Recording studios and broadcasters want a valve condenser microphone for voice and solo instruments, with a warm sound, good rejection of the room behind it, and a head that can be aimed after the stand is set. This job is the complete working chassis of that end-address microphone: everything except the outer housing, the cable and the power supply, which exist already. It will be used indoors for hours at a time, sometimes in damp air close to a singer, and must be open to repair by hand.

It is a premium product, so sound and workmanship come before cost. The maker is a small precision metalworking shop with a hand-soldering bench. It can't pay for moulds or press dies at this volume, and it works from ordinary stock materials.

| Subject | Target or limit |
|---|---|
| Volume | 300 a year |
| Height, at any tilt | at most 220 mm |
| Mass | at most 250 g |
| Housing sleeve | bore 26 mm over all below the head; seat Ø25.5 mm, three M2 radial screws |
| Head grille | seat Ø48 mm, three M2 radial screws |
| Cable plug | M22 × 1 ring nut, 8 mm of thread; Ø19.5 mm pilot; Ø16 mm nose with 3 × 0.8 mm key; six contacts for Ø1.8 mm pins on a Ø7.8 mm circle |
| Aiming | at least 15° each way to a stop; stays where it is left, in any attitude |
| Hand push on the head | 30 N, housing on or off |
| Supply | 100 V and 6.3 V DC, at most 2 W |
| Output | balanced, at most 250 Ω |
| Response | 50 Hz to 12 kHz within ±6 dB |
| Sound from behind | at least 20 dB down at 1 kHz |

**Design reasoning**

**What the sleeve, the hand and the signal ask for**

The 26 mm sleeve governs the lower part, and the Ø48 grille seat the top. Between them the head must tilt with live wiring across the joint.

Two loads matter. With the microphone lying level, the capsule weighs on the tilt with 0.076 kg × 9.81 × 53 mm = 40 N mm; the cage and valve stage bring this to about 50, before the grille is added. A 30 N push at the capsule, 52.5 mm above the pivot, puts about 1,580 N mm on the stops. With the housing off, the same push acts 151 mm above the frame's foot screws.

**One line, with the valve in the head**

| Choice | Taken | Rejected | Why it loses |
|---|---|---|---|
| Transformer and coupling capacitor | end to end | side by side | 20.6 + 17 = 37.6 mm, against a 26 mm bore |
| Valve | above the hinge | in the sleeve | the capsule's lead would cross the hinge; 10 pF of stray on 82 pF costs 1 dB and changes as it moves |
| Frame | two rails | slotted tube | the shield's corners reach about Ø24, leaving 0.75 mm of wall and poor access for soldering |
| Pivot | two short ones | one through axle | it would run through the valve's leads |
| Frame and cage metal | aluminium | brass | 8.6 cm³ × 5.7 g/cm³ = 49 g more, which breaks the mass limit |

From the bottom come connector, transformer, capacitor, hinge, valve and capsule. The height limit has room for this stack.

The rails are 9.5 mm wide and 1.75 mm thick at the crown, rounded to Ø25.5. End plates and cradles tie them together. Each foot sits inside an ear of the base, and the rail's step rests on the ear, so the M2 screw doesn't carry the weight.

**A tilt that stays put**

Each cage lug turns on the sleeve of a pivot nut. A disc spring under the nut's head presses the lug against a dry fibre washer on the rail. With 115 N on each side and a friction coefficient of 0.4, the hold is 2 × 115 × 2.3 mm × 0.4 = 212 N mm, four times the need. Even at 0.2 it is twice the need.

A plain clamped joint would lose its grip with the first wear. Here the spring is pressed down 0.11 mm, so 0.02 mm of wear costs roughly 20 N. The turning lug drags the nut, so the pivot screw is set and then held with thread lock.

Shoulders on the lugs slope at 20° and meet the rails' flat tops face to face. The wires that cross the hinge are finely stranded and loop forward under the pivot.

**Forty micrometres of air**

The film stands 0.04 mm over a Ø24 backplate with 90 vents. Its capacitance is 8.85 × 10⁻¹² × 348 × 10⁻⁶ / (40 × 10⁻⁶) = 77 pF, or about 82 with edge fields. A divider of 1 and 1.5 MΩ gives 60 V from the 100 V feed. I estimate that the film, at 120 N/m, is pulled in at 95 V. That voltage goes with the gap to the power 1.5, so a 30 µm gap would bring it to 62 V, with no margin.

Backplate and front body are lapped together, so a flat film spacer alone sets the gap. Sound from behind enters through damping cloth and six Ø0.9 ports. Their delay should match the way round the capsule: about 34 mm, or 100 µs.

**A gigaohm grid beside hot glass**

A subminiature valve, Ø10.2 × 42 mm, leaves room for terminals inside the 22.4 mm collar; a Ø22 bulb would not. Its heater takes 6.3 × 0.2 = 1.26 W. Silicone sponge, squeezed from 1.6 to 1.1 mm, holds it and keeps knocks from it.

Two 1 GΩ resistors load the capsule with 500 MΩ, for a corner near 4 Hz. Damp laminate would spoil that, so the grid's terminal stands in PTFE. The glass may reach 90 °C, so the plate round it is polycarbonate; acrylic is kept for the cooler cradles and the capsule.

**Output, hum and plug**

A 1 µF, 160 V capacitor keeps DC out of the transformer. The 12:1 ratio turns 26 kΩ into 26,000 / 144 = 180 Ω. A folded steel shield surrounds the transformer. Nickel-iron would screen better but isn't ordinary stock.

The connector's pins have flanges that take the plug's push into a laminate insert, and the insert bears on a shoulder in the base. The key guides the plug before the pins meet it.

**Pieces for 300 a year**

| Pieces | Material | Process and what it asks |
|---|---|---|
| Base | brass C360 | turn, mill, broach, plate; thread relief, ears open to the cutter |
| Rails | aluminium 7075-T6 | mill from both sides; notch corners that suit a cutter |
| End plates | aluminium 7075-T6 | laser, mill to width, drill, tap, paint |
| Cage | aluminium 6061-T6 | turn as a thin cone, mill windows and lugs, drill, paint; seats left bare |
| Shield halves, band | steel DC01, nickel-plated | laser, fold over a mandrel; one bend radius, open seams |
| Capsule bodies, clamp rings, backplate | brass C360 | turn, drill; tap bodies and backplate; lap the gap faces |
| Capsule insulator | acrylic | turn and drill |
| Cradles | acrylic | laser, drill; through cuts |
| Insert, tag block | phenolic laminate | turn or mill, drill, tap the block; the insert's contact seats well inside its rim |
| Terminal plate | polycarbonate | turn, drill, tap, polish |
| Grid bush, lead spacer | PTFE | turn and drill |
| Pivot nuts, collar screw | stainless 303 | turn, thread, mill |
| Contact pins | brass C360 | turn, knurl, silver |
| Diaphragm, gap spacer | polyester film | laser; the diaphragm only after cementing to its ring |
| Damping cloth | polyester mesh | laser |
| Cushions | silicone sponge | cut from tube |

Valve, transformer, capacitors, resistors, terminals, springs, washers and the other screws are bought.

**Order of assembly**

1. Cement insulator, backplate and front body together and lap the faces. Stretch the film, cement it to its ring and trim it, then close the capsule.
2. Press the pins into the insert, lock it in the base and solder the leads.
3. Close the shield round the transformer and add the end plates. Fix the capacitor in its cradles.
4. Close the rails round both groups and screw them to the base.
5. Hang the cage, set the pivot screws and let the thread lock cure.
6. Build and solder the valve stage on the bench, lower it into the cage and screw it fast. Lay the hinge wires and try both stops.
7. Set the capsule on the struts' ledges, screw it in, solder and test.

**Check against the brief**

| Target | Verdict |
|---|---|
| Volume, no moulds or dies | no moulds or dies: met, all is cut, turned, milled or folded; 300 a year: not shown until the hours for one are timed |
| Height | met: 188 mm upright, about 192 at full tilt, against 220 |
| Mass | met: about 227 g with all pieces added up, against 250 |
| Sleeve | met: Ø25.5 below the head, screw heads sunk; three M2 threads |
| Grille | met: Ø48, three M2 threads |
| Plug | met in nominal sizes: 9 mm of thread, 8.3 behind the chamfer; Ø19.5 spigot, Ø16 socket, 3 × 0.8 mm keyway; six Ø1.8 pins on Ø7.8; the tolerances must be set to suit the plug |
| Aiming range | met: 20° each way, and no more; at front and rear the sleeve must end below 130 mm from the plug end, or the tilted collar meets it; the buyer must give its length |
| Stays put | to be tested: about 210 N mm against 50 plus the grille's share |
| 30 N push, housing on | to be tested; the sleeve braces the rails |
| 30 N push, housing off | to be tested: at a stop the foot screws bear 230 MPa of shear and yield at about 370; the rails' sideways bending is not worked out |
| Supply | met: 1.26 W for the heater and at most 100² / 100,000 = 0.1 W for the anode, so under 1.5 W |
| Output | balanced; 250 Ω not shown: 180 Ω by the turns ratio, 200 Ω by the transformer's rating, but the valve's anode resistance, its unbypassed cathode resistor and the windings set the real figure. Measure it; a cathode bypass capacitor would lower it |
| Response | to be tested; the largest estimated deviation is +5 dB, at 9 kHz |
| Sound from behind | to be tested; estimate 24 dB at 1 kHz |
| Hours of use | to be tested: how warm the acrylic insulator gets, 5 mm above the valve |
| Damp air | to be tested |
| Repair by hand | to be tested: once the capsule is off, four screws and five unsoldered hinge wires free the valve stage; the transformer and coupling capacitor are lacquered in and slower to change |
| Cost | not costed |

With the housing off, the push falls on the foot screws. At a stop, 30 N loads each with 30 × 151 / 2 rails / 4.75 mm = 477 N, or 230 MPa of shear on 2.07 mm². A plain steel screw yields at about 192 MPa, which 25 N already brings, so the foot screws are of class 8.8 steel, which yields in shear at about 370 MPa. The capsule is held by the same M2 × 5 screws, so a repairer can't mix them up. Before release, the rails' sideways bending must be worked out and a bare head pushed with 30 N against both stops and sideways, where the rails bend most easily; until then it mustn't be forced against its stops.

Three other weak spots stay open. The steel shield lets more hum through than nickel-iron would; if hum is heard on test, a nickel-iron shield must be bought in, as the shop doesn't stock that metal. Rejection from behind weakens above 2 kHz, to an estimated 11 dB by 8 kHz; I have yet to ask the buyer whether that is enough. Once the friction washers wear, the pivot screws must come out, be locked anew and be set again; a wear test must show how soon.

design.py (build123d, millimetres) builds the pieces and their assembly, and ends with product, the parts list, where each made piece names the folder of its shop programs. Its other words: bodies: what moves as one, the first standing still; joins: how the copies of a body hold; joints: a tree, each at 0 in the pose drawn; holds_by: the pair that keeps a setting, or hand, or load; stops: copies that meet at the end of a range; cables: drawn only; order: each copy with the way it comes from, and how far; show: about six seconds of the product at work; stands: false if it is held, hung or bolted down; mounted: what a wall, door or bench holds; part_of: the larger machine; yearly: how many are made in a year; spec: the ratings, loads, sizes and flows of such a product. Part 1 of 2:

FILE: design.py
"""Chassis of a tube condenser microphone: capsule, tilting valve cage, capacitor, transformer and connector."""
from math import cos, radians, sin, tan

from build123d import *


# Screws: thread pitch, clearance hole, countersunk head (DIN 963); those in metal, but for the pivots', are locked with lacquer
PITCH = {1.6: 0.35, 2: 0.4, 3: 0.5}
CLEAR = {1.6: 1.8, 2: 2.2, 3: 3.2}
SUNK_HEAD = {1.6: 3, 2: 3.8, 3: 5.6}
SINK, DEEP_SINK = 0.1, 0.25  # a countersunk head lies so far under the face; deeper where the sleeve slides over it
MOUTH_D = 2.4  # countersink of the open M2 threads
PLATE_THREAD, BOARD_THREAD, EARTH_THREAD = 3.3, 4.5, 3.3  # depths of the blind M1.6 threads
PRESS = 0.015  # a knurled shank is drawn without its knurl, so much over its hole

# Base and connector, heights from the floor
BODY_D = 25.5  # seat of the sleeve; rails, plates and cradles share it
SPIGOT_D, SPIGOT_L = 19.5, 5.5
THREAD_D, THREAD_PITCH, THREAD_TOP, THREAD_CHAMFER = 22, 1, 14.5, 0.7  # M22 x 1, for the plug's ring nut
THREAD_DEPTH, THREAD_ROOT = 0.62, 0.2
RELIEF_D, SEAT_Z, SEAT_CHAMFER, BASE_H, EAR_H = 20, 16.5, 0.4, 27.5, 5.5
RECESS_D, RECESS_DEPTH = 19, 0.2  # round the throat
SOCKET_D, SOCKET_L, THROAT_D = 16, 24, 13
KEY_W, KEY_DEPTH = 3, 0.8  # the keyway runs down to the insert, and guides the plug for 12 before the pins meet it
EARTH_CIRCLE, EARTH_AT, EARTH_AIM = 11, 112, 246  # the frame's earth tag
BASE_HOLE_Z, SLEEVE_HOLES = 21, (0, 120, 240)  # M2, for the sleeve's screws
LOCK_AT, LOCK_HOLE, LOCK_DEPTH = 90, 2.1, 1  # the set screw enters the insert and lines its pins up with the key
INSERT_D, INSERT_T, PIN_CIRCLE, PIN_HOLE = 15.9, 6, 3.9, 2  # the holes stand two diameters from the laminate's rim
PIN_D, PIN_L, PIN_SEAT_D, CUP_D, CUP_L, CUP_BORE, CUP_DEPTH = 1.8, 5, 2.02, 1.9, 5, 1.2, 3.5  # the seat is knurled
PIN_FLANGE_D, PIN_FLANGE_T = 2.6, 0.6  # takes the plug's push
PINS = {"out+": 0, "return": 60, "supply": 120, "out-": 180, "earth": 240, "heater": 300}
SLEEVE_D, SLEEVE_BORE, SLEEVE_L = 3.7, 1.8, 8

# Rails and what they carry, heights from the top of the base; in use the housing's sleeve braces them
RAIL_X, FOOT_X, FOOT_GAP, FOOT_H, FOOT_SCREW = 11, 8.7, 0.2, 9.5, 2.7
RAIL_W, RAIL_CORNER = 9.5, 0.3
RAIL_PIVOT, RAIL_END = 101.5, 3
NOTCH_DEPTH, NOTCH_R, NOTCH_PLAY = 1.6, 0.8, 0.3
PLATE_T, PLATE_ZS, CUT_PLAY = 3.04, (FOOT_H, 38.5), 0.25
WIRE_GAP, LEAD_HOLE, LINER_D, LINER_BORE, LEAD_X, LEAD_Y = 9, 2.3, 2.4, 1.8, 7.9, 3.1  # ways for the wires
SHIELD_Z, SHIELD_H, SHIELD_W, SHIELD_D, SHIELD_T = 25.5, 17.5, 20.6, 19.6, 0.46
STRAP_W, WING_H, BEND_R, SEAM = 11, 12.8, 0.5, 0.3
BAND_Z, BAND_H, WELD_D, WELD_Z, WELD_DEPTH = 19.5, 10, 2.8, 3.7, 0.05
CORE_W, CORE_D, CORE_H, COIL_W, COIL_D, COIL_H = 10.4, 18.2, 33.6, 19, 10, 22
CORE_Z = SHIELD_Z - SHIELD_H + SHIELD_T + CORE_H / 2
CAP_D, CAP_L, CAP_SEAL_D, CAP_DOME, CAP_TIP, CAP_LEAD, CAP_Z = 17, 36.6, 14, 2.2, 3.5, 5.2, 69.2
CRADLE_T, CRADLE_ZS, CRADLE_BORE = 2.5, (53.3, 84.1), 17.4
CRADLE_SLOT = RAIL_W - 2 * (NOTCH_DEPTH - NOTCH_R)  # clears the notches' round corners
LOOM, LOOM_CIRCLE, LOOM_HOLE = {"supply": 95, "heater": 79, "return": 63, "earth": 47}, 10.7, 1.7  # hold the wires below the hinge
TIE_AT, TIE_D, TIE_L, TIE_DROP = (9.1, 6.1), 1.2, 11, 1.5  # joins capacitor and primary; pushed in with its wires already soldered on
TIE_POST_ANGLE = 112  # on the wires' circle: earth under the lower cradle, anode on the upper

# Cage and valve stage, heights from the pivot
PIVOT_Z = BASE_H + RAIL_PIVOT
TILT = 20  # each way
PIVOT_HOLE, NUT_D, NUT_L, NUT_MOUTH = 3.2, 3.1, 2.7, 2.6  # the nut's sleeve carries the lug and enters the rail
NUT_HEAD_D, NUT_HEAD_H, NUT_RIM, NUT_DOME_R, NUT_FLATS = 4.5, 0.8, 0.3, 4.5, 4
WASHER_D, WASHER_T = 6, 0.5  # dry fibre washer between lug and rail
SPRING_D, SPRING_T, SPRING_FREE, SPRING_FITTED = 6, 0.3, 0.45, 0.34
LUG_W, LUG_R, LUG_X, LUG_TURNED, SHOULDER = 7, 3, 9.2, 12.4, 3.5
LUG_FACE = RAIL_X - WASHER_T
COLLAR_D, COLLAR_BORE, COLLAR_LO, COLLAR_HI = 26, 22.4, 6, 13.5
STRUTS, STRUT_W, STRUT_T, STRUT_R, FLARE, FLARE_Z = (60, 180, 300), 6, 1.3, 21.5, 16, 16
WINDOW_R = 1.2  # corners of the windows
RING_D, RING_BORE, RING_LO, RING_HI = 48, 40.1, 54, 57.5
RING_LEAD_IN, LEDGE_R, LEDGE_Z = 0.3, 19.5, 46.6  # the struts' ledges carry the capsule until its screws are in
BLOCK_Z, BLOCK_T, BLOCK_W, BLOCK_D, TAG_CIRCLE = 5.6, 8.2, 17, 22.3, 8.5
COLLAR_SCREW_HEAD, COLLAR_SCREW_SLOT = SUNK_HEAD[3], 0.8
COLLAR_SCREW_D, COLLAR_SCREW_L = 2, 6.6  # M2 under an M3's head: its thread stands two diameters from the laminate's faces
NECK_D, NECK_L = 1.5, 0.9  # the thread's relief
NECK_Z = (COLLAR_SCREW_D - COLLAR_SCREW_HEAD) / 2 - SINK
TAGS = {"anode": 215, "grid": 240, "earth 1": 300, "heater": 325,
        "return": 35, "earth 2": 60, "supply": 90, "cathode": 120, "earth 3": 145}
GRID_HOLE, GRID_BUSH_D, GRID_COLLAR_D, GRID_LIFT = 3, 3.06, 3.6, 0.5  # PTFE keeps the grid's tag off the laminate
TURRET_D, TURRET_BORE, TAG_HEAD, TAG_TAIL, POST_HEAD, SWAGE_T = 1.8, 0.9, 3.6, 2.8, 4, 0.3  # the bores take leads to 0.8
LEAD_D, PART_LEAD_D = 0.5, 0.6
BOARD_Z, BOARD_T, BOARD_SCREW_Z = 30.7, 4.5, 32
POSTS = {"supply": (-10.4, -2.7), "earth": (-4.2, 7.4), "bias": (8.7, 5), "backplate": (8.7, -5)}
STUBS = {"divider": (0, -10.2), "grid": (-0.5, -7.6), "feed": (0, 8.5), "filter": (4.2, 7.4)}  # leads that pass through the terminal plate
PASSES = {"supply": (-11.6, -6.2), "grid": (-6.9, -11), "earth": (-7.3, 5.6), "feed": (0, 11.5)}  # wires that do
STUB_HOLE, PASS_HOLE, STUB_H = 1, 2, 1.2
LEAK_AT, LEAK_D, LEAK_L, LEAK_Z = (12, 0), 4.4, 16, 23.4
PART_Z, RESISTOR_L, DISC_D = 25.5, 9.6, 10
VALVE_Z, VALVE_D, VALVE_L, VALVE_CIRCLE, VALVE_LEAD = 1.6, 10.2, 42.4, 3.6, 4.5  # the standard T-3 subminiature bulb
VALVE_LEADS = {"heater": 0, "return": 60, "cathode": 120, "anode": 180, "grid": 240, "earth 1": 300}
VALVE_HOLE, CUSHION_D, CUSHION_BORE = 12.4, 12.7, 9.5  # soft sponge, squeezed 30%: the glass slides at about 12 N
LONG_CUSHION, LONG_CUSHION_Z, SHORT_CUSHION = 15, 3.5, 5.5
SPACER_D, SPACER_T, SPACER_HOLE = 10.7, 2.4, 0.45  # the holes grip the leads

# Capsule, heights from the pivot
CAPSULE_Z, CAPSULE_D, CLAMP_T, HALF_T = 46.7, 40, 2, 3.7
RIM_D = 39.8  # only the rear body fits the cage; the layers on both sides of it stand back
SCREW_CIRCLE, CLAMP_SCREWS, TIE_SCREWS = 18.25, range(15, 360, 30), (90, 210, 330)
CAPSULE_BORE, FLANGE_D, FLANGE_T = 28, 31, 1.5  # the insulator centres the two bodies on each other
GAP, FILM_T, CLOTH_T = 0.04, 0.006, 0.1  # 82 pF; at 120 N/m the film bears 95 V
BACKPLATE_D, BACKPLATE_T, STEM_D, STEM_HOLE, STEM_THREAD = 24, 2.1, 3, 3.1, 5.2
CEMENT, END_PLAY, LAP_STOCK = 0.03, 0.1, 0.05  # round and behind the insulator; on front body and backplate
VENT_D, VENTS = 1.2, ((2.3, 6), (4.4, 12), (6.5, 18), (8.6, 24), (10.7, 30))  # radius and count: they drain the whole gap
RIM_RELIEF = 0.2  # the insulator lies so far below the backplate's face
CHAMBER_D, CHAMBER_H = 22.8, 0.5  # 555 mm3 of air in all behind the film
PORT_D, PORTS = 0.9, (8, 6)  # under the cloth they delay sound from behind by 100 us, as the way round the capsule does
WEB_T, BOSS_D, CLOTH_BORE, MOUNT_THREAD = 1.5, 11, 12, 4.3  # the insulator's boss keeps stem and tag off web and cloth
SOLDER_TAG_T, TAG_BEND, TAG_EYE, RIM_TAG_AT, RIM_TAG_AIM, STEM_TAG_AIM, STEM_TAG_BEND = 0.3, 3, 4.9, 135, -58, -80, 45
REAR_Z = CAPSULE_Z + CLAMP_T + CLOTH_T
FRONT_Z = REAR_Z + HALF_T
FACE_Z = FRONT_Z + HALF_T
STEM_L = 2 * HALF_T - BACKPLATE_T
CAPSULE_TOP = FACE_Z + GAP + FILM_T + CLAMP_T

UP = (Align.CENTER, Align.CENTER, Align.MIN)
DOWN = (Align.CENTER, Align.CENTER, Align.MAX)


def polar(r, angle):
    return r * cos(radians(angle)), r * sin(radians(angle))


def circle_of(r, count):
    return [polar(r, 360 * k / count) for k in range(count)]


def radial(angle, r, z, dip=0):
    """A place on a round face, its z axis pointing outward."""
    return Rot(0, 0, angle) * Pos(r, 0, z) * Rot(0, 90 + dip, 0)


def flare_r(z):
    """Outer radius of the struts at a height."""
    return COLLAR_D / 2 + (z - FLARE_Z) * tan(radians(FLARE))


def flare_z(r):
    return FLARE_Z + (r - COLLAR_D / 2) / tan(radians(FLARE))


def turned(*corners):
    """Revolves a half section of (radius, height) corners into the piece that is being built."""
    with BuildSketch(Plane.XZ) as section:
        Polygon(*corners, align=None)
    revolve(section.sketch, Axis.Z)


def tapped(d, depth):
    """A blind thread, with two pitches of core hole under it."""
    Cylinder(d / 2, 2 * depth, mode=Mode.SUBTRACT)
    Cylinder((d - PITCH[d]) / 2, depth + 2 * PITCH[d], align=DOWN, mode=Mode.SUBTRACT)


def sunk(d, depth, sink=SINK):
    """A clearance hole for a countersunk screw."""
    CounterSinkHole(CLEAR[d] / 2, SUNK_HEAD[d] / 2 + sink, depth, 90)


# Half sections, (radius, height) from the lower end up
BASE_OUTSIDE = [(SPIGOT_D / 2, 0), (SPIGOT_D / 2, SPIGOT_L), (THREAD_D / 2 - THREAD_CHAMFER, SPIGOT_L),
                (THREAD_D / 2, SPIGOT_L + THREAD_CHAMFER), (THREAD_D / 2, THREAD_TOP), (RELIEF_D / 2, THREAD_TOP),
                (RELIEF_D / 2, SEAT_Z), (BODY_D / 2 - SEAT_CHAMFER, SEAT_Z), (BODY_D / 2, SEAT_Z + SEAT_CHAMFER), (BODY_D / 2, BASE_H + EAR_H)]
BASE_INSIDE = [(SOCKET_D / 2, 0), (SOCKET_D / 2, SOCKET_L), (THROAT_D / 2, SOCKET_L), (THROAT_D / 2, BASE_H + EAR_H)]
PIN_NOSE = [(r, z - INSERT_T - PIN_FLANGE_T) for r, z in ((PIN_D / 4, -PIN_L), (PIN_D / 2, PIN_D / 2 - PIN_L), (PIN_D / 2, 0), (PIN_FLANGE_D / 2, 0))]
PIN_SHANK = [(PIN_FLANGE_D / 2, -INSERT_T), (PIN_SEAT_D / 2, -INSERT_T), (PIN_SEAT_D / 2, -0.5), (CUP_D / 2, 0), (CUP_D / 2, CUP_L)]
NUT_OUTSIDE = [(NUT_D / 2, -NUT_L), (NUT_D / 2, 0), (NUT_HEAD_D / 2, 0), (NUT_HEAD_D / 2, NUT_RIM)]
COLLAR_SCREW_OUTSIDE = [(NECK_D / 2, -COLLAR_SCREW_L), (COLLAR_SCREW_D / 2, (COLLAR_SCREW_D - NECK_D) / 2 - COLLAR_SCREW_L),
                        (COLLAR_SCREW_D / 2, NECK_Z), (COLLAR_SCREW_HEAD / 2, -SINK), (COLLAR_SCREW_HEAD / 2, 0)]
GRID_BUSH_OUTSIDE = [(GRID_BUSH_D / 2 - 0.2, -BLOCK_T - GRID_LIFT), (GRID_BUSH_D / 2, -BLOCK_T), (GRID_BUSH_D / 2, 0), (GRID_COLLAR_D / 2, 0), (GRID_COLLAR_D / 2, GRID_LIFT)]
CAGE_OUTSIDE = [(LUG_TURNED, -LUG_R), (LUG_TURNED, COLLAR_LO - COLLAR_D / 2 + LUG_TURNED), (COLLAR_D / 2, COLLAR_LO),
                (COLLAR_D / 2, FLARE_Z), (STRUT_R, flare_z(STRUT_R)), (STRUT_R, RING_LO), (RING_D / 2, RING_LO), (RING_D / 2, RING_HI)]
CAGE_INSIDE = [(LUG_X, -LUG_R), (LUG_X, COLLAR_LO - COLLAR_BORE / 2 + LUG_X), (COLLAR_BORE / 2, COLLAR_LO),
               (COLLAR_BORE / 2, flare_z(COLLAR_BORE / 2 + STRUT_T)), (LEDGE_R, flare_z(LEDGE_R + STRUT_T)), (LEDGE_R, LEDGE_Z),
               (RING_BORE / 2, LEDGE_Z), (RING_BORE / 2, RING_HI - RING_LEAD_IN), (RING_BORE / 2 + RING_LEAD_IN, RING_HI)]
BOARD_OUTSIDE = [(flare_r(BOARD_Z + z) - STRUT_T, z) for z in (0, BOARD_T)]
FRONT_INSIDE = [(FLANGE_D / 2, 0), (FLANGE_D / 2, FLANGE_T), (CAPSULE_BORE / 2, FLANGE_T), (CAPSULE_BORE / 2, HALF_T)]
REAR_INSIDE = [(BOSS_D / 2, 0), (BOSS_D / 2, WEB_T), (CAPSULE_BORE / 2, WEB_T), (CAPSULE_BORE / 2, HALF_T)]
INSULATOR_TOP = 2 * HALF_T - RIM_RELIEF
INSULATOR_REAR = [(r - CEMENT, z + END_PLAY) for r, z in (*REAR_INSIDE, (FLANGE_D / 2, HALF_T))]
INSULATOR_FRONT = [(r - CEMENT, min(HALF_T + z, INSULATOR_TOP)) for r, z in FRONT_INSIDE[1:]]
INSULATOR_POCKET = [(CHAMBER_D / 2, STEM_L - CHAMBER_H), (CHAMBER_D / 2, STEM_L), (BACKPLATE_D / 2, STEM_L), (BACKPLATE_D / 2, INSULATOR_TOP)]
BACKPLATE_OUTSIDE = [(STEM_D / 2, 0), (STEM_D / 2, STEM_L), (BACKPLATE_D / 2 - CEMENT, STEM_L), (BACKPLATE_D / 2 - CEMENT, STEM_L + BACKPLATE_T)]

# A lug's stop shoulder, (y, z): the rail's top lies flat on one slope at each end of the tilt
STOP = [(side * (z * cos(radians(TILT)) - RAIL_END) / sin(radians(TILT)), z)
        for side, z in ((-1, COLLAR_LO - 1), (-1, SHOULDER), (1, SHOULDER), (1, COLLAR_LO - 1))]

# Where the radial screws sit
FOOT_SEATS = [radial(a, BODY_D / 2, BASE_H + FOOT_SCREW) for a in (0, 180)]
BLOCK_SEAT = radial(270, COLLAR_D / 2, (COLLAR_LO + COLLAR_HI) / 2)
BOARD_SEATS = [radial(a, flare_r(BOARD_SCREW_Z), BOARD_SCREW_Z, FLARE) for a in STRUTS]
CAPSULE_SEATS = [radial(a, STRUT_R, REAR_Z + HALF_T / 2) for a in STRUTS]
GRILLE_SEATS = [radial(a, RING_D / 2, (RING_LO + RING_HI) / 2) for a in STRUTS]
BASE_SEATS = [radial(a, BODY_D / 2, BASE_HOLE_Z) for a in (*SLEEVE_HOLES, LOCK_AT)]
EARTH_SEAT = Pos(*polar(EARTH_CIRCLE, EARTH_AT), BASE_H)
PLATE_THREADS = [radial(a, RAIL_X, PLATE_T / 2) for a in (0, 180)]
BOARD_THREADS = [Pos(0, 0, -BOARD_Z) * seat * Pos(0, 0, -STRUT_T * cos(radians(FLARE))) for seat in BOARD_SEATS]
BLOCK_THREAD = radial(270, BLOCK_D / 2, (COLLAR_LO + COLLAR_HI) / 2 - BLOCK_Z)
LOCK_SEAT = radial(LOCK_AT, INSERT_D / 2, BASE_HOLE_Z - SOCKET_L + INSERT_T)
MOUNT_THREADS = [radial(a, CAPSULE_D / 2, HALF_T / 2) for a in STRUTS]
COIL_LEADS = [(LEAD_X, LEAD_Y), (-LEAD_X, LEAD_Y)]
CLAMP_HOLES = [polar(SCREW_CIRCLE, a) for a in CLAMP_SCREWS]
TIE_HOLES = [polar(SCREW_CIRCLE, a) for a in TIE_SCREWS]
PIN_AT = {name: polar(PIN_CIRCLE, a) for name, a in PINS.items()}
LOOM_AT = {name: polar(LOOM_CIRCLE, a) for name, a in LOOM.items()}
TIE_POST_AT = polar(LOOM_CIRCLE, TIE_POST_ANGLE)
TAG_AT = {name: polar(TAG_CIRCLE, a) for name, a in TAGS.items()}
TAG_Z = {name: BLOCK_Z + BLOCK_T + (GRID_LIFT if name == "grid" else 0) for name in TAGS}
VENT_HOLES = [at for ring in VENTS for at in circle_of(*ring)]
VALVE_AT = {name: polar(VALVE_CIRCLE, a) for name, a in VALVE_LEADS.items()}
CRADLE_HOLES = {TIE_D: [TIE_AT], TURRET_D: [TIE_POST_AT], LOOM_HOLE: list(LOOM_AT.values())}
BLOCK_HOLES = {TURRET_D: [at for name, at in TAG_AT.items() if name != "grid"], GRID_HOLE: [TAG_AT["grid"]]}
BOARD_HOLES = {TURRET_D: list(POSTS.values()), STUB_HOLE: list(STUBS.values()), PASS_HOLE: list(PASSES.values()), LEAK_D + 0.1: [LEAK_AT]}


def thread_turn():
    """One turn of the plug thread's 60 degree groove."""
    r, depth = THREAD_D / 2 - THREAD_DEPTH, THREAD_DEPTH + 0.05
    half = THREAD_ROOT / 2 + depth * tan(radians(30))
    with BuildPart() as turn:
        with BuildSketch(Plane.XZ):
            Polygon((r, -THREAD_ROOT / 2), (r + depth, -half), (r + depth, half), (r, THREAD_ROOT / 2), align=None)
        sweep(path=Helix(THREAD_PITCH, THREAD_PITCH, r), is_frenet=True)
    return turn.part


def make_base():
    groove = thread_turn()
    with BuildPart() as base:
        turned(*BASE_OUTSIDE, *BASE_INSIDE[::-1])
        for k in range(-1, round((THREAD_TOP - SPIGOT_L) / THREAD_PITCH) + 1):  # the plug thread, which lies bare
            add(Pos(0, 0, SPIGOT_L + k * THREAD_PITCH) * groove, mode=Mode.SUBTRACT)
        with BuildSketch(Plane.XY.offset(BASE_H)):  # all but the two ears
            Rectangle(2 * BODY_D, 2 * BODY_D)
            Rectangle(2 * BODY_D, RAIL_W, mode=Mode.SUBTRACT)
            Rectangle(2 * RAIL_X, 2 * BODY_D)
        extrude(amount=EAR_H, mode=Mode.SUBTRACT)
        with Locations((0, 0, BASE_H)):
            Hole(RECESS_D / 2, RECESS_DEPTH)
        with Locations((0, SOCKET_D / 2, 0)):
            Box(KEY_W, 2 * KEY_DEPTH, SOCKET_L - INSERT_T, align=UP, mode=Mode.SUBTRACT)
        with Locations(*BASE_SEATS):
            CounterSinkHole(2 / 2, MOUTH_D / 2, 6, 90)
        with Locations(*FOOT_SEATS):
            sunk(2, BODY_D / 2 - RAIL_X + 0.5, DEEP_SINK)
        with Locations(EARTH_SEAT):
            tapped(1.6, EARTH_THREAD)
    return base.part


def make_insert():
    with BuildPart() as insert:
        Cylinder(INSERT_D / 2, INSERT_T, align=UP)
        with Locations(*PIN_AT.values()):
            Hole(PIN_HOLE / 2)
        with Locations(LOCK_SEAT):
            Hole(LOCK_HOLE / 2, LOCK_DEPTH)
    return insert.part


def make_contact_pin():
    with BuildPart() as pin:
        turned((0, PIN_NOSE[0][1]), *PIN_NOSE, *PIN_SHANK, (0, CUP_L))
        with Locations((0, 0, CUP_L)):
            Hole(CUP_BORE / 2, CUP_DEPTH)
    return pin.part

def rail_outline():
    with BuildSketch() as outline:
        with Locations((0, FOOT_GAP)):
            Rectangle(RAIL_W, RAIL_PIVOT + RAIL_END - FOOT_GAP, align=(Align.CENTER, Align.MIN))
        fillet(outline.vertices().group_by(Axis.Y)[-1], RAIL_CORNER)
        with Locations(*[(side * RAIL_W / 2, z + (CRADLE_T + NOTCH_PLAY) / 2) for z in CRADLE_ZS for side in (1, -1)]):
            RectangleRounded(2 * NOTCH_DEPTH, CRADLE_T + NOTCH_PLAY, NOTCH_R, mode=Mode.SUBTRACT)
    return outline.sketch


def make_rail():
    with BuildPart() as rail:
        with BuildSketch(Plane.YZ.offset(FOOT_X)):
            add(rail_outline())
        extrude(amount=BODY_D / 2)
        Cylinder(BODY_D / 2, 2 * RAIL_PIVOT, align=UP, mode=Mode.INTERSECT)  # crowned to the sleeve
        with Locations((0, 0, FOOT_H)):
            Box(2 * RAIL_X, BODY_D, RAIL_PIVOT, align=UP, mode=Mode.SUBTRACT)
        with Locations((RAIL_X + BODY_D / 2, 0, 0)):  # step for the ear
            Box(BODY_D, BODY_D, EAR_H, align=UP, mode=Mode.SUBTRACT)
        with Locations(radial(0, RAIL_X, FOOT_SCREW)):
            Hole(2 / 2)
        with Locations(*[radial(0, BODY_D / 2, z + PLATE_T / 2) for z in PLATE_ZS]):
            sunk(1.6, BODY_D / 2 - RAIL_X, DEEP_SINK)
        with Locations(radial(0, BODY_D / 2, RAIL_PIVOT)):
            CounterSinkHole(PIVOT_HOLE / 2, SUNK_HEAD[2] / 2 + DEEP_SINK, counter_sink_angle=90)
    return rail.part


def make_pivot_nut():
    with BuildPart() as nut:
        with BuildSketch(Plane.XZ):
            with BuildLine():
                Polyline((2 / 2, NUT_HEAD_H), (2 / 2, NUT_MOUTH / 2 - 2 / 2 - NUT_L), (NUT_MOUTH / 2, -NUT_L), *NUT_OUTSIDE)
                RadiusArc(NUT_OUTSIDE[-1], (2 / 2, NUT_HEAD_H), -NUT_DOME_R)
            make_face()
        revolve(axis=Axis.Z)
        Box(NUT_FLATS, 2 * NUT_HEAD_D, 4 * NUT_L, mode=Mode.INTERSECT)  # for a spanner
    return nut.part


def end_plate_outline(stock=0):
    with BuildSketch() as outline:
        Circle(BODY_D / 2)
        Rectangle(2 * (RAIL_X + stock), BODY_D, mode=Mode.INTERSECT)
        RectangleRounded(STRAP_W + 2 * CUT_PLAY, SHIELD_D + 2 * CUT_PLAY, 2 * CUT_PLAY, mode=Mode.SUBTRACT)
        Rectangle(WIRE_GAP, BODY_D, align=(Align.CENTER, Align.MIN), mode=Mode.SUBTRACT)
    return outline.sketch


def make_end_plate():
    with BuildPart() as plate:
        extrude(end_plate_outline(), PLATE_T)
        with Locations(*COIL_LEADS):
            Hole(LEAD_HOLE / 2)
        with Locations(*PLATE_THREADS):
            tapped(1.6, PLATE_THREAD)
    return plate.part


FACET = SHIELD_W / 2 - STRAP_W / 2 - (BEND_R + SHIELD_T) * tan(radians(22.5))  # legs of the shield's 45 degree faces


def octagon(grow):
    """The shield's section, so much larger all round."""
    with BuildSketch() as section:
        Rectangle(SHIELD_W + 2 * grow, SHIELD_D + 2 * grow)
        chamfer(section.vertices(), FACET + grow * (1 - tan(radians(22.5))))
        fillet(section.vertices(), BEND_R + SHIELD_T + grow)
    return section.sketch


def make_shield_half():
    with BuildPart() as half:
        with BuildSketch():  # four wings round the coil
            add(octagon(0))
            add(octagon(-SHIELD_T), mode=Mode.SUBTRACT)
            Rectangle(2 * SHIELD_W, SEAM, mode=Mode.SUBTRACT)
        extrude(amount=WING_H)
        with BuildSketch(Plane.YZ):  # strap over the core
            RectangleRounded(SHIELD_D, 2 * SHIELD_H, BEND_R + SHIELD_T)
            RectangleRounded(SHIELD_D - 2 * SHIELD_T, 2 * (SHIELD_H - SHIELD_T), BEND_R, mode=Mode.SUBTRACT)
            Rectangle(SHIELD_D, SHIELD_H, align=(Align.CENTER, Align.MAX), mode=Mode.SUBTRACT)
        extrude(amount=STRAP_W / 2, both=True)
    return half.part


def make_shield_band():
    with BuildPart() as band:
        with BuildSketch():
            add(octagon(SHIELD_T))
            add(octagon(0), mode=Mode.SUBTRACT)
            Rectangle(SEAM, SHIELD_D, align=(Align.CENTER, Align.MIN), mode=Mode.SUBTRACT)
        extrude(amount=BAND_H)
        faces = [(0, -SHIELD_D / 2, 270), *[(s * (SHIELD_W - FACET) / 2, (FACET - SHIELD_D) / 2, 270 + s * 45) for s in (1, -1)]]
        with Locations(*[Pos(x, y) * radial(a, SHIELD_T, WELD_Z) for x, y, a in faces]):  # dents of the spot welds
            Hole(WELD_D / 2, WELD_DEPTH)
    return band.part


def cradle_outline():
    with BuildSketch() as outline:
        Circle(BODY_D / 2)
        Circle(CRADLE_BORE / 2, mode=Mode.SUBTRACT)
        with GridLocations(2 * RAIL_X - CUT_PLAY + 4, 0, 2, 1):
            Rectangle(4, CRADLE_SLOT, mode=Mode.SUBTRACT)
    return outline.sketch


def make_cradle():
    with BuildPart() as cradle:
        extrude(cradle_outline(), CRADLE_T)
        for d, places in CRADLE_HOLES.items():
            with Locations(*places):
                Hole(d / 2)
    return cradle.part


def make_cage():
    with BuildPart() as cage:
        turned(*CAGE_OUTSIDE, *CAGE_INSIDE[::-1])
        for angle in STRUTS:  # windows, cut on both sides of each strut
            with BuildSketch(Plane.YZ.rotated((0, 0, angle))):
                with Locations((0, (COLLAR_HI + RING_LO) / 2)), GridLocations(STRUT_W + RING_D, 0, 2, 1):
                    RectangleRounded(RING_D, RING_LO - COLLAR_HI, WINDOW_R)
            extrude(amount=RING_D, mode=Mode.SUBTRACT)
        with BuildSketch(Plane.YZ):  # all under the collar but two round-ended lugs
            with Locations((0, COLLAR_LO)):
                Rectangle(RING_D, RING_D, align=(Align.CENTER, Align.MAX))
                RectangleRounded(LUG_W, 2 * (COLLAR_LO + LUG_R), LUG_R, mode=Mode.SUBTRACT)
        extrude(amount=RING_D, both=True, mode=Mode.SUBTRACT)
        Box(2 * LUG_X, LUG_W, 2 * COLLAR_LO, mode=Mode.SUBTRACT)
        for angle in (0, 180):  # faces for the washers, under the stop shoulders
            with BuildSketch(Plane.YZ.rotated((0, 0, angle)).offset(LUG_FACE)):
                Polygon((STOP[0][0], -LUG_R), (STOP[-1][0], -LUG_R), *STOP[::-1], align=None)
            extrude(amount=LUG_W, mode=Mode.SUBTRACT)
        Cylinder(PIVOT_HOLE / 2, RING_D, rotation=(0, 90, 0), mode=Mode.SUBTRACT)
        with Locations(BLOCK_SEAT):
            sunk(3, 3)
        with Locations(*BOARD_SEATS):
            sunk(1.6, 3)
        with Locations(*CAPSULE_SEATS):
            sunk(2, 3)
        with Locations(*GRILLE_SEATS):  # M2, for the grille's screws
            CounterSinkHole(2 / 2, MOUTH_D / 2, 5, 90)
    return cage.part


def tag_block_outline():
    with BuildSketch() as outline:
        Circle(BLOCK_D / 2)
        Rectangle(BLOCK_W, BLOCK_D, mode=Mode.INTERSECT)  # the wires pass at the flats
    return outline.sketch


def make_tag_block():
    with BuildPart() as block:
        extrude(tag_block_outline(), BLOCK_T)
        Hole(VALVE_HOLE / 2)
        for d, places in BLOCK_HOLES.items():
            with Locations(*places):
                Hole(d / 2)
        with Locations(BLOCK_THREAD):
            CounterSinkHole(COLLAR_SCREW_D / 2, MOUTH_D / 2, BLOCK_D / 2, 90)
    return block.part


def make_collar_screw():
    with BuildPart() as screw:
        turned((0, -COLLAR_SCREW_L), *COLLAR_SCREW_OUTSIDE, (0, 0))
        with BuildSketch(Plane.XY.offset(NECK_Z)):
            Circle(COLLAR_SCREW_D)
            Circle(NECK_D / 2, mode=Mode.SUBTRACT)
        extrude(amount=-NECK_L, mode=Mode.SUBTRACT)
        Box(COLLAR_SCREW_HEAD, COLLAR_SCREW_SLOT, 2 * COLLAR_SCREW_SLOT, mode=Mode.SUBTRACT)
    return screw.part


def make_grid_bush():
    with BuildPart() as bush:
        turned(*GRID_BUSH_OUTSIDE, (TURRET_D / 2, GRID_LIFT), (TURRET_D / 2, -BLOCK_T - GRID_LIFT))
    return bush.part


def make_terminal_plate():
    with BuildPart() as plate:
        turned(*BOARD_OUTSIDE, (VALVE_HOLE / 2, BOARD_T), (VALVE_HOLE / 2, 0))
        for d, places in BOARD_HOLES.items():
            with Locations(*places):
                Hole(d / 2)
        with Locations(*BOARD_THREADS):
            tapped(1.6, BOARD_THREAD)
    return plate.part


def make_tube(outside, inside, length):
    with BuildPart() as tube:
        Cylinder(outside / 2, length, align=UP)
        Hole(inside / 2)
    return tube.part


def make_long_cushion():
    return make_tube(CUSHION_D, CUSHION_BORE, LONG_CUSHION)


def make_short_cushion():
    return make_tube(CUSHION_D, CUSHION_BORE, SHORT_CUSHION)


def make_lead_spacer():
    with BuildPart() as spacer:
        Cylinder(SPACER_D / 2, SPACER_T, align=UP)
        with Locations(*VALVE_AT.values()):
            Hole(SPACER_HOLE / 2)
    return spacer.part


def capsule_outline(bore):
    """The face that rings, film, spacer and cloth share."""
    with BuildSketch() as outline:
        Circle(RIM_D / 2)
        if bore:
            Circle(bore / 2, mode=Mode.SUBTRACT)
        with Locations(*CLAMP_HOLES, *TIE_HOLES):
            Circle(CLEAR[1.6] / 2, mode=Mode.SUBTRACT)
    return outline.sketch


def make_layer(bore, thickness):
    with BuildPart() as layer:
        extrude(capsule_outline(bore), thickness)
    return layer.part


def make_clamp_ring():
    return make_layer(CAPSULE_BORE, CLAMP_T)


def make_diaphragm():
    return make_layer(0, FILM_T)


def make_gap_spacer():
    return make_layer(CAPSULE_BORE, GAP)


def make_damping_cloth():
    return make_layer(CLOTH_BORE, CLOTH_T)


def make_front_body():
    with BuildPart() as body:
        turned(*FRONT_INSIDE, (RIM_D / 2, HALF_T), (RIM_D / 2, 0))
        with Locations(*CLAMP_HOLES):
            Hole(1.6 / 2)
        with Locations(*TIE_HOLES):
            Hole(CLEAR[1.6] / 2)
    return body.part


def make_rear_body():
    with BuildPart() as body:
        turned(*REAR_INSIDE, (CAPSULE_D / 2, HALF_T), (CAPSULE_D / 2, 0))
        with Locations(*CLAMP_HOLES, *TIE_HOLES):
            Hole(1.6 / 2)
        with Locations(*circle_of(*PORTS)):
            Hole(PORT_D / 2)
        with Locations(*MOUNT_THREADS):
            tapped(2, MOUNT_THREAD)
    return body.part


def make_insulator():
    with BuildPart() as insulator:
        turned((0, END_PLAY), *INSULATOR_REAR, *INSULATOR_FRONT, *INSULATOR_POCKET[::-1], (0, STEM_L - CHAMBER_H))
        Hole(STEM_HOLE / 2)
        with Locations(*circle_of(*PORTS)):
            Hole(PORT_D / 2)
    return insulator.part


def make_backplate():
    with BuildPart() as plate:
        turned((0, 0), *BACKPLATE_OUTSIDE, (0, STEM_L + BACKPLATE_T))
        with Locations(*VENT_HOLES):
            Hole(VENT_D / 2)
        with Locations(Rot(180, 0, 0)):
            tapped(1.6, STEM_THREAD)
    return plate.part


# Bought parts

def make_cheese_screw(length):
    with BuildPart() as screw:
        Cylinder(3 / 2, 1.1, align=UP)
        Cylinder(1.6 / 2, length, align=DOWN)
        with Locations((0, 0, 1.1)):
            Box(3, 0.4, 1, mode=Mode.SUBTRACT)
    return screw.part


def make_sunk_screw(d, length):
    r = SUNK_HEAD[d] / 2
    with BuildPart() as screw:
        turned((0, 0), (r, 0), (d / 2, d / 2 - r), (d / 2, -length), (0, -length))
        Box(2 * r, d / 4, d / 2, mode=Mode.SUBTRACT)
    return screw.part


def make_set_screw():
    with BuildPart() as screw:
        turned((0, 0), (1, 0), (1, -4.75), (0.75, -5), (0, -5))
        with BuildSketch():
            RegularPolygon(0.45, 6, major_radius=False)
        extrude(amount=-1.9, mode=Mode.SUBTRACT)
    return screw.part


def make_disc_spring():
    """Unloaded: the nut's head presses its inner edge down to the fitted height."""
    with BuildPart() as spring:
        turned((SPRING_D / 2, 0), (SPRING_D / 2, SPRING_T), (PIVOT_HOLE / 2, SPRING_FREE), (PIVOT_HOLE / 2, SPRING_FREE - SPRING_T))
    return spring.part


def make_solder_tag(angle):
    with BuildPart() as tag:
        with BuildSketch():
            Circle(1.6)
            Rectangle(TAG_BEND, 2.2, align=(Align.MIN, Align.CENTER))
            Circle(CLEAR[1.6] / 2, mode=Mode.SUBTRACT)
        extrude(amount=SOLDER_TAG_T)
        with BuildSketch(Plane(Pos(TAG_BEND, 0) * Rot(0, -angle, 0))):
            Rectangle(TAG_EYE, 2.2, align=(Align.MIN, Align.CENTER))
            with Locations((TAG_EYE, 0)):
                Circle(1.1)
                Circle(0.5, mode=Mode.SUBTRACT)
        extrude(amount=SOLDER_TAG_T)
    return tag.part


def make_turret(shank, head, swaged=False):
    """A hollow solder terminal with a knurled shank, whose end may be rolled over behind its plate."""
    r, bore, collar = (TURRET_D + PRESS) / 2, TURRET_BORE / 2, 1.2
    end = [(bore, -shank - SWAGE_T), (collar, -shank - SWAGE_T), (collar, -shank)] if swaged else [(bore, -shank)]
    with BuildPart() as turret:
        with BuildSketch(Plane.XZ):
            with BuildLine():
                Polyline((0.7, head - 0.8), (0.7, head), (bore, head), *end, (r, -shank), (r, 0), (collar, 0), (collar, 0.3), (0.8, 0.6))
                ThreePointArc((0.8, 0.6), (collar, head / 2), (0.7, head - 0.8))
            make_face()
        revolve(axis=Axis.Z)
    return turret.part


def make_tie_pin():
    with BuildPart() as pin:
        Cylinder((TIE_D + PRESS) / 2, TIE_L, align=UP)
    return pin.part


def make_transformer():
    with BuildPart() as transformer:
        with BuildSketch(Plane.YZ):
            RectangleRounded(CORE_D, CORE_H, 1)
        extrude(amount=CORE_W / 2, both=True)
        with BuildSketch():
            RectangleRounded(COIL_W, COIL_D, 2)
        extrude(amount=COIL_H / 2, both=True)
        with Locations(*COIL_LEADS):
            Cylinder(LEAD_D, COIL_H + 2)
    return transformer.part


def make_coupling_capacitor():
    r, z = CAP_D / 2, CAP_L / 2
    with BuildPart() as capacitor:
        with BuildSketch(Plane.XZ):
            with BuildLine():
                Polyline((r, z - 1), (r, 0), (0, 0), (0, z + CAP_LEAD), (LEAD_D, z + CAP_LEAD), (LEAD_D, z + CAP_TIP))
                Spline((LEAD_D, z + CAP_TIP), (2.5, z + CAP_DOME + 0.2), (CAP_SEAL_D / 2, z + 0.9), tangents=((1, -1), (1, -0.8)))  # resin seal
                RadiusArc((CAP_SEAL_D / 2, z + 0.9), (r, z - 1), 2)  # the can's rolled rim
            make_face()
            mirror(about=Plane.XZ)
        revolve(axis=Axis.Z)
    return capacitor.part


def make_valve():
    r, top = VALVE_D / 2, VALVE_L
    with BuildPart() as valve:
        with BuildSketch(Plane.XZ):
            with BuildLine():
                Polyline((0, top), (0, 0), (r - 1, 0))
                RadiusArc((r - 1, 0), (r, 1), -1)
                Line((r, 1), (r, top - 8.5))
                Spline((r, top - 8.5), (4, top - 5.8), (2.3, top - 4.2), (1.2, top - 1.5), (0, top), tangents=((0, 1), (-1, 0)))
            make_face()
        revolve(axis=Axis.Z)
        with Locations(*VALVE_AT.values()):
            Cylinder(LEAD_D / 2, VALVE_LEAD, align=DOWN)
    return valve.part


def lead(*corners):
    """Adds a bent lead to the part that is being built."""
    with BuildLine() as path:
        FilletPolyline(*corners, radius=0.5)
    with BuildSketch(Plane(path.line @ 0, z_dir=path.line % 0)) as wire:
        Circle(PART_LEAD_D / 2)
    sweep(wire.sketch, path.line)

def resistor_body(d, length, rotation=(0, 0, 0)):
    with BuildPart() as body:
        Cylinder(0.45 * d, length)
        with Locations((0, 0, 0.39 * length), (0, 0, -0.39 * length)):
            Cylinder(d / 2, 0.22 * length)
        fillet(body.edges().filter_by(GeomType.CIRCLE).group_by(Axis.Z)[0] + body.edges().group_by(Axis.Z)[-1], d / 4)
    add(body.part, rotation=rotation)


def make_upright(at, tag, d=None):
    """A resistor or, without d, a disc capacitor: its upper lead stands out of the terminal plate or a post, its lower one enters a tag."""
    x, y, z = TAG_AT[tag][0] - at[0], TAG_AT[tag][1] - at[1], TAG_Z[tag] + TAG_HEAD - PART_Z
    top = BOARD_Z + BOARD_T + STUB_H + (POST_HEAD if at in POSTS.values() else 0)
    with BuildPart() as part:
        if d:
            resistor_body(d, RESISTOR_L)
        else:
            Cylinder(DISC_D / 2, 1.8, rotation=(90, 0, 0))
            fillet(part.edges().filter_by(GeomType.CIRCLE), 0.7)
        Cylinder(PART_LEAD_D / 2, top - PART_Z, align=UP)
        if abs(x) + abs(y) < PART_LEAD_D:
            Cylinder(PART_LEAD_D / 2, 2 - z, align=DOWN)
        else:
            lead((0, 0, -4), (0, 0, -5.6), (x, y, z + 0.7), (x, y, z - 2))
    return part.part


def make_bias_resistor():
    span = POSTS["bias"][1] - POSTS["backplate"][1]
    with BuildPart() as resistor:
        resistor_body(2.2, 6.5, (90, 0, 0))
        lead((0, -span / 2, -3.5), (0, -span / 2, 0), (0, span / 2, 0), (0, span / 2, -3.5))
    return resistor.part


def make_leak_resistor():
    r = LEAK_D / 2
    with BuildPart() as resistor:
        turned((0, -1.5), (LEAD_D / 2, -1.5), (LEAD_D / 2, 0), (r, 0), (r, 3), (r - 0.6, 3.7), (r, 4.4), (r, LEAK_L - 0.4),
               (r - 0.4, LEAK_L), (LEAD_D / 2, LEAK_L), (LEAD_D / 2, LEAK_L + 0.8), (0, LEAK_L + 0.8))
    return resistor.part


# Wiring, heights from the floor
DECK, HEAD, FLIP, SUNK, DEEP = Pos(0, 0, BASE_H), Pos(0, 0, PIVOT_Z), Rot(180, 0, 0), Pos(0, 0, -SINK), Pos(0, 0, -DEEP_SINK)
RIM_TAG = HEAD * Pos(*polar(SCREW_CIRCLE, RIM_TAG_AT), CAPSULE_Z) * Rot(0, 0, RIM_TAG_AIM) * FLIP
STEM_TAG = HEAD * Pos(0, 0, REAR_Z) * Rot(0, 0, STEM_TAG_AIM) * FLIP
EARTH_TAG = EARTH_SEAT * Rot(0, 0, EARTH_AIM)
TIE_POSTS = [DECK * Pos(*TIE_POST_AT, CRADLE_ZS[0]) * FLIP, DECK * Pos(*TIE_POST_AT, CRADLE_ZS[1] + CRADLE_T)]
BOARD_TOP = PIVOT_Z + BOARD_Z + BOARD_T
ORANGE, BLUE, GREY, TINNED = "#f07a28 plastic", "#1f5f94 plastic", "#a8a4a0 plastic", "tinned"
WIRE_D, LINK_D, LOOM_Y = 1.6, 0.7, 11.3


def wire(finish, d, *points):
    """A wire through points; those above the slack loops move with the head."""
    through = []
    for k, point in enumerate(points):
        along = Vector(points[min(k + 1, len(points) - 1)]) - Vector(points[max(k - 1, 0)])
        through.append(["head" if point[2] > PIVOT_Z - 7 else "frame", list(point), list(along.normalized())])
    return {"d": d, "finish": finish, "through": through}


def pin(name):
    """Down in a pin's cup, and the mouth of its sleeve."""
    return [(*PIN_AT[name], SOCKET_L + z) for z in (CUP_L - 1, SLEEVE_L)]


def tag(name):
    return (*TAG_AT[name], PIVOT_Z + TAG_Z[name] + TAG_HEAD / 2)


def tail(name):
    return (*TAG_AT[name], PIVOT_Z + TAG_Z[name] - BLOCK_T - TAG_TAIL + 0.5)


def post(name):
    return (*POSTS[name], BOARD_TOP + POST_HEAD / 2)


def stub(name):
    return (*STUBS[name], BOARD_TOP + STUB_H - 0.3)


def rising(name):
    """Up through a hole in the terminal plate."""
    return [(*PASSES[name], BOARD_TOP - BOARD_T - 0.5), (*PASSES[name], BOARD_TOP + 0.3)]


def loom(x):
    """Up behind the transformer."""
    return [(x, 8.5, 34.2), *[(x, LOOM_Y, z) for z in (37, 42, 70, 74)]]


def threaded(name):
    """Up through both cradles, where it is lacquered."""
    return [(*LOOM_AT[name], BASE_H + z + end) for z in CRADLE_ZS for end in (-1, CRADLE_T / 2, CRADLE_T + 0.8)]


def coil(side, end):
    """From a pin of the transformer out through an end plate."""
    return [(side * LEAD_X, LEAD_Y, BASE_H + z) for z in (CORE_Z + end * (COIL_H / 2 + 0.5), SHIELD_Z + end * (SHIELD_H - 1))]


def valve_lead(name):
    (x, y), (u, v) = VALVE_AT[name], TAG_AT[name]
    end = PIVOT_Z + VALVE_Z - VALVE_LEAD
    return wire(TINNED, LEAD_D, (x, y, end + 0.3), (x, y, end - 1.5), ((x + u) / 2, (y + v) / 2, end - 3.5), (u, v, end - 0.5), tail(name))


CAP_ENDS = [(0, 0, BASE_H + CAP_Z + end * (CAP_L / 2 + CAP_LEAD - 0.5)) for end in (-1, 1)]
EARTH_TIE, ANODE_TIE = [tuple((place * Pos(0, 0, POST_HEAD - 1)).position) for place in TIE_POSTS]
PRIMARY_TIE = (*TIE_AT, BASE_H + CRADLE_ZS[0] - 1)
SHIELD_SPOT = (-3, 2, BASE_H + SHIELD_Z - SHIELD_H - 0.3)
LEAK_ENDS = [(*LEAK_AT, PIVOT_Z + LEAK_Z + z) for z in (-1, LEAK_L + 0.6)]
RIM_EYE, EARTH_EYE = [tuple((place * Pos(TAG_BEND + TAG_EYE, 0, SOLDER_TAG_T)).position) for place in (RIM_TAG, EARTH_TAG)]
STEM_EYE = tuple((STEM_TAG * Pos(TAG_BEND, 0) * Rot(0, -STEM_TAG_BEND, 0) * Pos(TAG_EYE, 0)).position)
WIRES = [  # those that cross the hinge are finely stranded, and loop forward under the pivot
    *[valve_lead(name) for name in VALVE_LEADS],
    # earth: to the frame's tag, the shield and the primary's cold end, and from there across the hinge to the valve stage
    wire(ORANGE, WIRE_D, *pin("earth"), (-4.5, -4.6, 34.4), (-7.3, -2.5, 33.5), (-7.6, 1.2, 32), (-7.5, 2.8, 29.8), EARTH_EYE),
    wire(ORANGE, WIRE_D, *pin("earth"), (-1.2, -2.5, 33.9), (-2.4, 0.4, 34.2), SHIELD_SPOT),
    wire(ORANGE, WIRE_D, SHIELD_SPOT, (-3.3, 5, 34.4), *loom(-2.4), (-2.7, 10.9, 76.3), EARTH_TIE),
    wire("#2a2430 plastic", WIRE_D, *coil(-1, 1), (-6.8, 4.5, 72), (-6.3, 7.5, 76.3), EARTH_TIE),
    wire(BLUE, WIRE_D, EARTH_TIE, (-2, 8.6, 77.4), (2, 8.6, 77.3), (5.6, 6.9, 77.7), *threaded("earth"),
         (7.5, 6.6, 116.7), (8.2, 1.2, 120.9), (7.6, 2.3, 127.4), (8.6, 4.4, 131), (9.3, 4.3, 134), (9.9, 3, 142), (11.6, 1, 148), LEAK_ENDS[0]),
    wire(GREY, LINK_D, LEAK_ENDS[0], (9.5, 5.5, 148), (6.4, 7.6, 146), tag("earth 2")),
    wire(GREY, LINK_D, tag("earth 1"), (6.8, -7.2, 146), (9.8, -4, 148.5), LEAK_ENDS[0]),
    wire(GREY, LINK_D, tag("earth 2"), (3.2, 10, 143.6), (0, 10.7, 143.4), (-5.3, 9.3, 143.8), tag("earth 3")),
    wire(GREY, 1.4, tag("earth 3"), (-8.2, 6.2, 148), *rising("earth"), post("earth")),
    # 100 V: to the anode load and the divider
    wire(BLUE, WIRE_D, *pin("supply"), *loom(-0.5), *threaded("supply"), (-2.7, 9.1, 118.4), (-6, 3, 121.1), (-7.8, 3.1, 127.5), (-8.7, 4.8, 131),
         (-9.3, 4.5, 133.5), (-9.7, 0, 141.5), (-11.5, -5, 149), *rising("supply"), (-10.8, -5, 166.6), post("supply")),
    wire(BLUE, WIRE_D, post("supply"), (-8.5, 2, 167), (-7.5, 9.5, 165.8), (-2.5, 12.3, 166.5), *rising("feed")[::-1], (0.6, 10.8, 149), tag("supply")),
    # heater and its return, which meets the earth only in the supply
    wire(BLUE, WIRE_D, *pin("heater"), (2.8, -2, 34.4), (0.6, 3.5, 34.6), *loom(1.6), *threaded("heater"),
         (2.5, 7.7, 116.9), (6.1, 0.5, 119.1), (7.1, -1, 128.2), (7.1, -2.3, 130.4), tail("heater")),
    wire(BLUE, WIRE_D, *pin("return"), *loom(3.6), *threaded("return"), (5.1, 7.9, 116.9), (6, 2, 120.4), (6.2, 0.9, 127.4), (6.6, 2, 130.3), tail("return")),
    # capsule: body to earth, backplate to the bias resistor and the grid capacitor
    wire("#e6cfc8 plastic", 0.7, RIM_EYE, (-6, 7, 172), (-5.2, 7, 169.5), (-7.2, 6.6, 167.8), (-8.7, 6.4, 169.3), (-7.2, 7.4, 170.8), (-5.5, 8, 169), post("earth")),
    wire(ORANGE, WIRE_D, STEM_EYE, (3.5, -7.8, 171), (8, -9, 169.8), (13.5, -7, 170.6), (15.5, -3, 172.5), (12.5, -1.5, 173.8), (8, -7, 172.5), post("backplate")),
    wire(GREY, LINK_D, stub("grid"), (4, -6.8, 165.5), post("backplate")),
    # 60 V: from the divider's middle to the filter capacitor and the bias resistor
    wire(GREY, LINK_D, stub("divider"), (7, -9, 164.8), (13.5, -5, 164.8), (15.3, 0, 164.8), (13, 4.5, 165), post("bias")),
    wire(GREY, LINK_D, stub("feed"), (2.2, 8.4, 165.3), stub("filter")),
    wire(GREY, LINK_D, stub("filter"), (6.5, 7, 165.5), post("bias")),
    # grid to its leak resistor
    wire(ORANGE, WIRE_D, tag("grid"), (-3.4, -10.3, 149), (-4.2, -11.2, 154), *rising("grid"), (-5.2, -10.4, 166.4), (3, -9.5, 166.3), (10, -8, 167.5), (12, -3.5, 169.6), LEAK_ENDS[1]),
    # anode, coupling capacitor, primary, and secondary to the audio pins
    wire(ORANGE, WIRE_D, tag("anode"), (-6.2, -7.8, 148.2), (-8.3, -7.6, 150.3), (-9.6, -6, 147.5), (-9.3, -4.3, 141), (-9.3, -4.4, 133), (-9.3, -3.8, 121),
         (-8.3, 0, 117.4), (-6.8, 5.5, 116.8), ANODE_TIE),
    wire("#dcd6d0 plastic", WIRE_D, ANODE_TIE, (-3.6, 6.4, 117.6), (-2, 3.8, 120.3), (-0.6, 1.5, 120.9), CAP_ENDS[1]),
    wire(GREY, WIRE_D, CAP_ENDS[0], (1.8, 1, 72.6), (5, 3.5, 74), PRIMARY_TIE),
    wire("#ddd4b4 plastic", WIRE_D, *coil(1, 1), (9.5, 3, 73), (6.5, 6.5, 75.5), PRIMARY_TIE),
    wire("#e0b818 plastic", WIRE_D, *coil(1, -1), (7.4, 1.8, 34), (5.3, 0.5, 33.2), *pin("out+")[::-1]),
    wire("#a01828 plastic", WIRE_D, *coil(-1, -1), (-7.6, 1.8, 34), (-5.3, 0.5, 33.2), *pin("out-")[::-1]),
]

if __name__ == "__main__":
    rail, plate, half, cradle, ring = make_rail(), make_end_plate(), make_shield_half(), make_cradle(), make_clamp_ring()
    contact, sleeve, liner = make_contact_pin(), make_tube(SLEEVE_D, SLEEVE_BORE, SLEEVE_L), make_tube(LINER_D, LINER_BORE, 3)
    turret_tag, turret_post, tie_post = make_turret(BLOCK_T + TAG_TAIL, TAG_HEAD), make_turret(BOARD_T, POST_HEAD, True), make_turret(CRADLE_T, POST_HEAD, True)
    nut, spring, washer = make_pivot_nut(), make_disc_spring(), make_tube(WASHER_D, PIVOT_HOLE, WASHER_T)
    small, medium, clamp_screw, tie_screw = make_sunk_screw(1.6, 4), make_sunk_screw(2, 5), make_cheese_screw(5), make_cheese_screw(8)
    strut_screw, pivot_screw, sides = make_sunk_screw(1.6, 5), make_sunk_screw(2, 4), (0, 180)
    assembly = Compound(children=[
        Location() * make_base(),  # Base-1
        Pos(0, 0, SOCKET_L - INSERT_T) * make_insert(),  # Insert-1
        *[Pos(*at, SOCKET_L) * contact for at in PIN_AT.values()],  # Contact pin
        *[Pos(*at, SOCKET_L) * sleeve for at in PIN_AT.values()],  # Joint sleeve
        radial(LOCK_AT, INSERT_D / 2 - LOCK_DEPTH + 5, BASE_HOLE_Z) * make_set_screw(),  # Set screw-1
        EARTH_TAG * make_solder_tag(0),  # Earth tag-1
        EARTH_TAG * Pos(0, 0, SOLDER_TAG_T) * make_cheese_screw(3),  # Earth screw-1
        *[DECK * Rot(0, 0, a) * rail for a in sides],  # Rail
        *[seat * DEEP * medium for seat in FOOT_SEATS],  # Screw M2
        *[DECK * Pos(0, 0, z) * plate for z in PLATE_ZS],  # End plate
        *[DECK * Pos(*at, z) * liner for z in PLATE_ZS for at in COIL_LEADS],  # Hole liner
        *[DECK * radial(a, BODY_D / 2, z + PLATE_T / 2) * DEEP * small for a in sides for z in PLATE_ZS],  # Screw M1.6
        *[DECK * Pos(0, 0, SHIELD_Z) * Rot(a, 0, 0) * half for a in (180, 0)],  # Shield half
        DECK * Pos(0, 0, BAND_Z) * make_shield_band(),  # Shield band-1
        DECK * Pos(0, 0, CORE_Z) * make_transformer(),  # Transformer-1
        *[DECK * Pos(0, 0, z) * cradle for z in CRADLE_ZS],  # Cradle
        DECK * Pos(*TIE_AT, CRADLE_ZS[0] - TIE_DROP) * make_tie_pin(),  # Tie pin-1
        *[place * tie_post for place in TIE_POSTS],  # Tie post
        DECK * Pos(0, 0, CAP_Z) * make_coupling_capacitor(),  # Coupling capacitor-1
        *[HEAD * radial(a, LUG_FACE, 0) * washer for a in sides],  # Friction washer
        *[HEAD * radial(a, LUG_X, 0) * FLIP * spring for a in sides],  # Disc spring
        *[HEAD * radial(a, LUG_X - SPRING_FITTED, 0) * FLIP * nut for a in sides],  # Pivot nut
        *[HEAD * radial(a, BODY_D / 2, 0) * DEEP * pivot_screw for a in sides],  # Pivot screw
        HEAD * make_cage(),  # Cage-1
        HEAD * Pos(0, 0, BLOCK_Z) * make_tag_block(),  # Tag block-1
        HEAD * BLOCK_SEAT * Rot(0, 0, 115) * make_collar_screw(),  # Collar screw-1
        HEAD * Pos(*TAG_AT["grid"], BLOCK_Z + BLOCK_T) * make_grid_bush(),  # Grid bush-1
        *[HEAD * Pos(*TAG_AT[name], TAG_Z[name]) * turret_tag for name in TAGS],  # Turret tag
        HEAD * Pos(0, 0, VALVE_Z) * make_valve(),  # Valve-1
